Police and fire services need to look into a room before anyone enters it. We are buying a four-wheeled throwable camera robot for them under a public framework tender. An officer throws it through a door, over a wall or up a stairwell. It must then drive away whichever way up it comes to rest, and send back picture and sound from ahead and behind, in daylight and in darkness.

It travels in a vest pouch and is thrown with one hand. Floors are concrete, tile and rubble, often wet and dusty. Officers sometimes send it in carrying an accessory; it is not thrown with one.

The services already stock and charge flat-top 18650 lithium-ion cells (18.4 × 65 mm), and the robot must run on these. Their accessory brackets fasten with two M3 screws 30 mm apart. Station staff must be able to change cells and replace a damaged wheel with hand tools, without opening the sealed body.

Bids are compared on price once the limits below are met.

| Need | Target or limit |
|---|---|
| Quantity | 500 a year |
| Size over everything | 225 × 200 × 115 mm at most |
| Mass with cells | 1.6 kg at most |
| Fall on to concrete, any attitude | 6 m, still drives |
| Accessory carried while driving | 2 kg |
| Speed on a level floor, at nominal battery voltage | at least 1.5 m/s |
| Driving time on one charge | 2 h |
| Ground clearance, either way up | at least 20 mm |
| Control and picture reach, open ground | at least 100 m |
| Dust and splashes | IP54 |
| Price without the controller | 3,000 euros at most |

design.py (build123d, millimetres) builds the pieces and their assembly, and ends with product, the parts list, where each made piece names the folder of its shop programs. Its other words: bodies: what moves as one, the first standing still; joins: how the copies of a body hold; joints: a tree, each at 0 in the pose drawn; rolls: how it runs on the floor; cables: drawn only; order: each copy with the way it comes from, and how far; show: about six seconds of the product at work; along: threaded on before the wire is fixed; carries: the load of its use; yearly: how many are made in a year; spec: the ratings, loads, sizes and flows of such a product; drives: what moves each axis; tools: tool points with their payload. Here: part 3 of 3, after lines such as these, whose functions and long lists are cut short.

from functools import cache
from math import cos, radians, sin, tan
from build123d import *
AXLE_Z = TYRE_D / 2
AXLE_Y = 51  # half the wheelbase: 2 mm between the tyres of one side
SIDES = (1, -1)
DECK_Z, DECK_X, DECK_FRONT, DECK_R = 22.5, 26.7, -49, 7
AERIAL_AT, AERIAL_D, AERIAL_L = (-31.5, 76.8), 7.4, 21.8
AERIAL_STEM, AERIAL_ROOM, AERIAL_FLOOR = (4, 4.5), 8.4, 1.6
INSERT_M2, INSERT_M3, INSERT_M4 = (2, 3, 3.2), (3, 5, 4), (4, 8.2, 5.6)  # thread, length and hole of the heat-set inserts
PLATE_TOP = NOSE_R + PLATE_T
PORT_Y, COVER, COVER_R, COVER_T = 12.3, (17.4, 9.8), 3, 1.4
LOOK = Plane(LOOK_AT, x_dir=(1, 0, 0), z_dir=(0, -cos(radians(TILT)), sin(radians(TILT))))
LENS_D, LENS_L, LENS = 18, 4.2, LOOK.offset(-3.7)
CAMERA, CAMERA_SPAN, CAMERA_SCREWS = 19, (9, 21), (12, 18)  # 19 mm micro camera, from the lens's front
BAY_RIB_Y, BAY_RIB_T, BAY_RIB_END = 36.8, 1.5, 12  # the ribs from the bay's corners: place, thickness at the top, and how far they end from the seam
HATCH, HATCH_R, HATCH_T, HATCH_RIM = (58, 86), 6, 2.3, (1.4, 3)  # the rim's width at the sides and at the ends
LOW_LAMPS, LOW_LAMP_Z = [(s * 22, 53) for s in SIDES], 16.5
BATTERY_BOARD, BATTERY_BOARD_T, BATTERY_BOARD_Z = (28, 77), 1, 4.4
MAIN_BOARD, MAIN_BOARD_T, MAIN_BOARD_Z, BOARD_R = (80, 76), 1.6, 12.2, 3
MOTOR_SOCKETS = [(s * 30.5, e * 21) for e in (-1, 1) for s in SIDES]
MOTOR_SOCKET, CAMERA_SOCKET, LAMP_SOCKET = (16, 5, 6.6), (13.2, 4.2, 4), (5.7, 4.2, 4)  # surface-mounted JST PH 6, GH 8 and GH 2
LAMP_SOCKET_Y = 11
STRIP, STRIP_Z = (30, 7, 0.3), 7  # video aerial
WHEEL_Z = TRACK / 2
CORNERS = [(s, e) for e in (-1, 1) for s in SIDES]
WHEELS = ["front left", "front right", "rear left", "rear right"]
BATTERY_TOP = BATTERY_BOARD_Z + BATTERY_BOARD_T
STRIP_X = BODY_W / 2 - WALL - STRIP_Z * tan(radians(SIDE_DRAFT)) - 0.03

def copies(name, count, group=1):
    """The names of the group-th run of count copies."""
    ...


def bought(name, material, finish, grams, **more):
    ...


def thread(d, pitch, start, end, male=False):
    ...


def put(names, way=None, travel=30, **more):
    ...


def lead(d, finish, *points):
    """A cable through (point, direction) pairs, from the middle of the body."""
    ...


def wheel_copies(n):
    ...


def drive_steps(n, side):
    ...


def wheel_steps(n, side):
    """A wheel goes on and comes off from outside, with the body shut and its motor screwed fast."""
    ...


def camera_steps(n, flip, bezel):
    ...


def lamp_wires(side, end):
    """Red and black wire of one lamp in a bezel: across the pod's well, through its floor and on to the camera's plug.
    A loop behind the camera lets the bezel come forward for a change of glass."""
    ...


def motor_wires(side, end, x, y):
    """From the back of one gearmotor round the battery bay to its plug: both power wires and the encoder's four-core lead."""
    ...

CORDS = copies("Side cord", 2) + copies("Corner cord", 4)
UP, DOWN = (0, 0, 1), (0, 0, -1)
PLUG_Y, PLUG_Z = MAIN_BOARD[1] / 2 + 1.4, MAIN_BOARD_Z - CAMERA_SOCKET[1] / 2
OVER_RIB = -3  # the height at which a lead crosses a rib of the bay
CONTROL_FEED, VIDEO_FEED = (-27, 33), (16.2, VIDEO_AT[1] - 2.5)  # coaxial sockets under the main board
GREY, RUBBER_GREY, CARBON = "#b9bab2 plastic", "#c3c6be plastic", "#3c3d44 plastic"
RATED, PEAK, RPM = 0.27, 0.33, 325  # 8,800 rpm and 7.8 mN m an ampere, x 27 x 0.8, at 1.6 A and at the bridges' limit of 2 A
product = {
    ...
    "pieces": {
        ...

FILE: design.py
        "Infrared lamp": bought("infrared LED 3 mm, 850 nm, 1.5 V 100 mA", "epoxy", "#191a26 plastic", 0.1),
        "Control aerial": bought("stub antenna 868 MHz with coaxial lead and U.FL plug", "TPU", GREY, 3),
        "Video aerial": bought("self-adhesive flexible antenna 5.8 GHz with coaxial lead and U.FL plug", "polyimide", "black plastic", 0.4),
        "Video transmitter": bought("analogue video and audio transmitter module 5.8 GHz with FPGA scrambler, 5 V 2 W", "tinned steel", "tin", 3),
        "Thermal pad": bought("thermal pad 22 x 15 x 1.5, 3 W/mK", "silicone", "blue rubber", 1.3),
        "Microphone": bought("sealed electret capsule with pins, 6 mm, -44 dB", "aluminium", "aluminium", 0.25),
        "Microphone vent": bought("self-adhesive acoustic vent on a foam ring 6 x 2.5 x 2", "foam", "black foam", 0.01),
        "Pressure vent": bought("self-adhesive pressure vent 6 x 0.3, a membrane on a polyester backing", "PET", "white plastic", 0.01),
        "Stack header": bought("pin header 2 x 6, 2.54 mm, 3 A a pin", "PBT", "black plastic", 0.7),
        "Stack socket": bought("low pin socket 2 x 6, 2.54 mm, 3 A a pin", "PBT", "black plastic", 0.7),
        "Motor socket": bought("JST PH socket, surface-mounted, 6 ways, 2 A", "PA6", "white plastic", 0.6),
        "Motor plug": bought("JST PH plug, 6 ways, 2 A", "PA6", "white plastic", 0.3),
        "Camera socket": bought("JST GH socket, 8 ways, 1 A", "PA6", "white plastic", 0.3),
        "Camera plug": bought("JST GH plug, 8 ways, 1 A", "PA6", "white plastic", 0.2),
        "Lamp socket": bought("JST GH socket, 2 ways, 1 A", "PA6", "white plastic", 0.1),
        "Lamp plug": bought("JST GH plug, 2 ways, 1 A", "PA6", "white plastic", 0.1),
        "Cell": bought("lithium-ion cell 18650, flat top, 18.4 x 65, 3.6 V, 3000 mAh, 15 A", "steel", "green plastic", 46),
        "Pull ribbon": bought("woven polyester ribbon 10 x 0.15, 77 long", "fabric", "red fabric", 0.1, flexible=True),
        # Machine screws have a nylon locking patch, and the clutch nut is set with thread locker; neither is listed as a join
        "Plate screw": {"bought": "ISO7380 M4x12", "finish": "blackened steel"},
        "Hatch screw": {"bought": "ISO7380 M4x8", "finish": "blackened steel"},
        "Motor screw": {"bought": "ISO7380 M2.5x6"},
        "Corner screw": {"bought": "ISO4762 M3x10", "finish": "blackened steel"},
        "Carrier screw": {"bought": "ISO7380 M2.5x6"},
        "Sink screw": {"bought": "ISO7045 M2x4", "finish": "blackened steel"},
        "Camera screw": {"bought": "ISO7045 M2x4"},
        "Board screw": {"bought": "TAPPING 2.2x6"},
        "Drive screw": {"bought": "TAPPING 2.2x6"},
        "Bezel screw": bought("thread-forming screw 2.2 x 8, pan head, T6", "stainless steel", "stainless steel", 0.25, threads=[thread(2.2, -0.98, (0, 0, 0), (0, 0, -8), True)]),
        "Disc screw": bought("thread-forming screw 2.2 x 10, countersunk, T6", "stainless steel", "stainless steel", 0.28, threads=[thread(2.2, -0.98, (0, 0, -1.1), (0, 0, -10), True)]),
        "Insert M2": bought("heat-set insert M2 x 3, knurl 3.6, for a 3.2 hole", "brass", "brass", 0.13, threads=[thread(2, 0.4, (0, 0, 0), (0, 0, -INSERT_M2[1]))]),
        "Insert M3": {"bought": "INSERT M3x5"},
        "Insert M4": bought("heat-set insert M4 x 8.2, knurl 6.3, for a 5.6 hole", "brass", "brass", 0.95, threads=[thread(4, 0.7, (0, 0, 0), (0, 0, -INSERT_M4[1]))]),
    },
    # Each wheel is listed as one body with its motor's shaft; its clutch slips at 0.55 N m (148 N on two faces at 6.2 mm)
    "bodies": {"body": ["Bottom shell-1"], **{f"{name} wheel": wheel_copies(n) for n, name in enumerate(WHEELS, 1)}},
    "joins": [
        # The inserts are knurled and melted in, not pressed cold
        *[[name, "Bottom shell-1", "press"] for name in copies("Insert M3", 4) + copies("Insert M4", 2)],
        *[[name, "Top shell-1", "press"] for name in copies("Insert M3", 2, 3) + copies("Insert M2", 4)],
        *[[name, "Top shell-1", "glue"] for name in copies("Light window", 3) + ["Video aerial-1", "Sink gasket-1"] + CORDS],
        *[[name, "Bottom shell-1", "glue"] for name in ("Control aerial-1", "Pull ribbon-1")],
        *[[name, seat, "glue"] for n, seat in enumerate(("Front bezel-1", "Rear bezel-1", "Bottom shell-1"), 1) for name in copies("Infrared lamp", 2, n)],
        ["Hatch pad-1", "Hatch-1", "glue"], ["Microphone vent-1", "Microphone-1", "glue"], ["Pressure vent-1", "Heat sink-1", "glue"],
        ["Thermal pad-1", "Heat sink-1", "glue"],  # only tacky, and squeezed between sink and transmitter
        *[[name, "Main board-1", "solder"] for name in ["Video transmitter-1", "Microphone-1", "Stack socket-1"] + copies("Motor socket", 4) + copies("Camera socket", 2)],
        *[[name, "Battery board-1", "solder"] for name in ["Stack header-1"] + copies("Lamp socket", 2) + copies("Cell contact", 4)],
        # The plugs hold by their makers' latches and detents
        *[[f"{kind} plug-{n + 1}", f"{kind} socket-{n + 1}", "press"] for kind, count in (("Motor", 4), ("Camera", 2), ("Lamp", 2)) for n in range(count)],
        *[[f"Wheel bush-{n}", f"Rim-{n}", "press"] for n in range(1, 5)],
        *[[f"Circlip-{n}", f"Carrier-{n}", "snap"] for n in range(1, 5)],
        *[[f"Hub cap-{n}", f"Rim-{n}", "snap"] for n in range(1, 5)], ["Payload cover-1", "Heat sink-1", "snap"],
    ],
    "joints": [{"name": name, "type": "hinge", "on": "body", "moves": f"{name} wheel", "at": [s * WHEEL_Z, e * AXLE_Y, AXLE_Z], "axis": [1, 0, 0]} for name, (s, e) in zip(WHEELS, CORNERS)],
    "drives": [{"joint": name, "by": [f"Gearmotor-{n}", f"Gearmotor shaft-{n}"], "rated": RATED, "peak": PEAK, "speed": 6 * RPM, "brake": False} for n, name in enumerate(WHEELS, 1)],
    "rolls": {"along": [0, -1, 0], "wheels": [[name, f"Tyre-{n}"] for n, name in enumerate(WHEELS, 1)]},
    "tools": [{"on": "Heat sink-1", "at": [0, PORT_Y, AXLE_Z + DECK_Z], "payload_kg": 2}],
    "carries": [{"on": ["Heat sink-1", "Top shell-1"], "newtons": 20}],  # the payload's adapter screws to the sink and to the deck's two inserts

    # Rails
    #   PACK 7.2 V, 9 A peak: two cells in series > leaf contacts > battery board (10 A fuse, reverse guard, protection, thermistor) > stack connector, 4 pins a pole > main switch on the main board
    #   VBAT 7.2 V, 9 A peak: behind the main switch, a transistor that the power button's latch works; feeds the motor bridges, the 5 V converter and, by a 1.5 A fuse, the payload
    #   +5V 1.2 A: step-down converter that regulates down to empty cells; feeds the video transmitter, both cameras, all lamps and the 3.3 V regulator
    #   +3V3 0.15 A: regulator on the main board; feeds controller, inertial sensor, radio, encoders and the microphone's amplifier
    # Loads
    #   gearmotors, 1.6 A rated: a bridge each on the main board, with a dead time in its gate circuits and a current limit of 2 A, by the red and black wires;
    #     the grey lead in the same plug takes the encoder to a timer of the controller
    #   cameras: the camera lead to the video switch, and a transistor each, so that only the one being watched has power; bezel lamps: red and black wires in the same plug, to a transistor each pair
    #   lower lamps: a two-core lead each to the battery board, switched through the stack connector; deck lamps, microphone and payload socket sit on the main board
    #   aerials: coaxial leads to the radio and the video transmitter
    #   stop: the power button pulls the gate drivers' enable line low through a diode, and held for 1.4 s it opens the main switch, both without the controller;
    #     a lost link or the watchdog drops the same line; a shorted motor is the brake
    # The latch has its own store for two seconds, so the robot starts again by itself after a break in the supply or a reset.
    # The video transmitter's heat goes through its pad to the sink, which is insulated from the circuit.
    "cables": [
        *[wire for (s, e), at in zip(CORNERS, MOTOR_SOCKETS) for wire in motor_wires(s, e, *at)],
        lead(1.2, "black rubber", (tuple(LENS.from_local_coords((0, CAMERA / 2, -11))), LOOK.y_dir), ((0, -49.5, 13.4), (0, 1, 0)), ((0, -PLUG_Y, PLUG_Z), (0, 1, 0))),
        lead(1.2, "black rubber", ((0, 58.1, 8.6), LOOK.y_dir), ((0, 57.4, 12.8), (0, -1, 1)), ((0, 54.3, 14.1), (0, -1, 0)), ((0, PLUG_Y, PLUG_Z), (0, -1, 0))),
        *[wire for e in (-1, 1) for s in SIDES for wire in lamp_wires(s, e)],
        # The lower lamps' leads pass under the front motors and over the bay's ribs.
        *[lead(1.2, "red plastic", ((x, 0.3 - y, 2.5 - LOW_LAMP_Z), (0.8 * s, 1, 0.1)), ((s * 28.4, -45, -11.2), (0.4 * s, 1, 0.7)), ((s * 29.6, -40.8, -6.4), (0.1 * s, 1, 1.4)),
               ((s * 29.8, 1 - BAY_RIB_Y, OVER_RIB), (0, 1, 0)), ((s * 28, -22, -8), (-0.1 * s, 1, 0)), ((s * 26, 2, 2), (-0.2 * s, 1, 0.5)),
               ((s * (BATTERY_BOARD[0] / 2 + 1.4), LAMP_SOCKET_Y, BATTERY_TOP + LAMP_SOCKET[1] / 2), (-s, 0, 0)))
          for s, (x, y) in zip(SIDES, LOW_LAMPS)],
        # The control aerial's lead passes under a motor and over a rib of the bay, with a loop that lets the bottom shell lie beside the top one.
        lead(1.1, "grey rubber", ((*AERIAL_AT, AERIAL_STEM[1]), UP), ((-31.4, 73.2, 8), (0, -1, 0)), ((-31.3, 66.5, 1), (0, -0.4, -1)), ((-31.2, 60, -9.4), (0, -1, -0.9)), ((-30, AXLE_Y, -12.6), (0, -1, 0)),
             ((-29.8, 40.8, -6.4), (0, -1, 1.4)), ((-29.8, BAY_RIB_Y - 1, OVER_RIB), (0, -1, 0)), ((-31, 22, -8), (-0.1, -1, -0.1)),
             ((-31.5, -14, -10), (0, -1, 0)), ((-36, -19, -10), (-1, 0, 0)), ((-40.5, -14, -10), (0, 1, 0)), ((-40.5, 24, -6), (0, 1, 0.4)),
             ((-37, 32, 3), (0.6, 0.3, 1)), ((*CONTROL_FEED, MAIN_BOARD_Z - 1.6), (1, 0, 0.2))),
        lead(0.8, "grey rubber", ((*VIDEO_FEED, MAIN_BOARD_Z - 1.6), (0, -1, 0)), ((20, 15.5, 9.6), (1, -0.5, -0.1)), ((34, 13, 9), (1, -0.3, -0.15)), ((STRIP_X - 0.7, 2, STRIP_Z), (0, -1, 0))),
    ],
    "order": [
        *[step for n, (s, e) in enumerate(CORNERS, 1) for step in drive_steps(n, s)],
        *camera_steps(1, 1, "Front bezel-1"), *camera_steps(2, -1, "Rear bezel-1"),
        {"group": "battery board", "steps": [put("Battery board-1"), put(["Stack header-1", *copies("Lamp socket", 2)], UP)]},
        {"group": "main board", "steps": [
            put("Main board-1"), put(["Video transmitter-1", "Microphone-1"], UP), put("Microphone vent-1", UP), put(["Stack socket-1", *copies("Motor socket", 4), *copies("Camera socket", 2)], DOWN)]},
        {"group": "sink", "steps": [put("Heat sink-1"), put(["Pressure vent-1", "Thermal pad-1"], DOWN)]},
        {"group": "hatch", "steps": [put("Hatch-1"), put("Hatch pad-1", UP)]},
        {"group": "bottom", "steps": [
            put("Bottom shell-1"), put(copies("Insert M3", 4) + copies("Infrared lamp", 2, 3), UP), put([*copies("Insert M4", 2), *copies("Cell contact", 4), "Pull ribbon-1", "Control aerial-1"], DOWN),
            put("@battery board", UP), put(copies("Board screw", 2, 4), UP), put("Lamp plug-1", (1, 0, 0), 8), put("Lamp plug-2", (-1, 0, 0), 8)]},
        # All that is wired to the main board goes into the top shell, which lies on its back; only the stack connector and the control aerial's lead cross the seam.
        put("Top shell-1"), put(copies("Insert M3", 2, 3) + copies("Insert M2", 4) + copies("Light window", 3), UP), put(["Power button-1", *CORDS], DOWN),
        put("Video aerial-1", path=[[-2, 0, 0], [0, 0, -20]]), put("@main board", DOWN), put(copies("Board screw", 6), DOWN),
        put("Sink gasket-1", UP), put("@sink", UP), put(copies("Sink screw", 4), UP), put("Payload cover-1", UP),
        put("@camera 1", DOWN, 45), *[step for n in range(1, 5) for step in (put(f"@drive {n}", DOWN, 45), put(f"Carrier screw-{n}", UP))], put("@camera 2", DOWN, 45),
        put(copies("Motor plug", 4), DOWN), put("Camera plug-1", (0, -1, 0), 4), put("Camera plug-2", (0, 1, 0), 4),
        # Sealant fills the gaps round the spigots before each plate goes on.
        put("@bottom", DOWN, 80), put("Bottom plate-1", DOWN, 40), put(copies("Plate screw", 8, 2), DOWN),
        put(copies("Corner screw", 4), UP), put("Top plate-1", UP, 40), put(copies("Plate screw", 8), UP),
        *[step for n, (s, e) in enumerate(CORNERS, 1) for step in wheel_steps(n, s)],
        put(copies("Cell", 2), DOWN, 50), put("@hatch", (0, 1, -0.55), 20, turn={"at": [0, -HATCH[1] / 2, AXLE_Z - PLATE_TOP], "axis": [1, 0, 0], "angle": -25}), put(copies("Hatch screw", 2), DOWN),
    ],
    "show": [{"light": True, "seconds": 0.5}, {"move": {"roll": 320}, "seconds": 2}, {"move": {"roll": -160}, "seconds": 2.5}, {"move": {"roll": 0}, "seconds": 1}],
    "spec": {"size": [180, 202, 100], "grams": 1245, "volts": 7.2, "watts": 10.4, "run_hours": 2,
             # The peaks of a fall from 6 m, flat on four wheels and nose first on two; they last only 2 ms
             "loads": [{"on": "Carrier-1", "newtons": 2500, "way": [0, 0, -1]}, {"on": "Carrier-1", "newtons": 5100, "way": [0, 1, 0]}]},
}
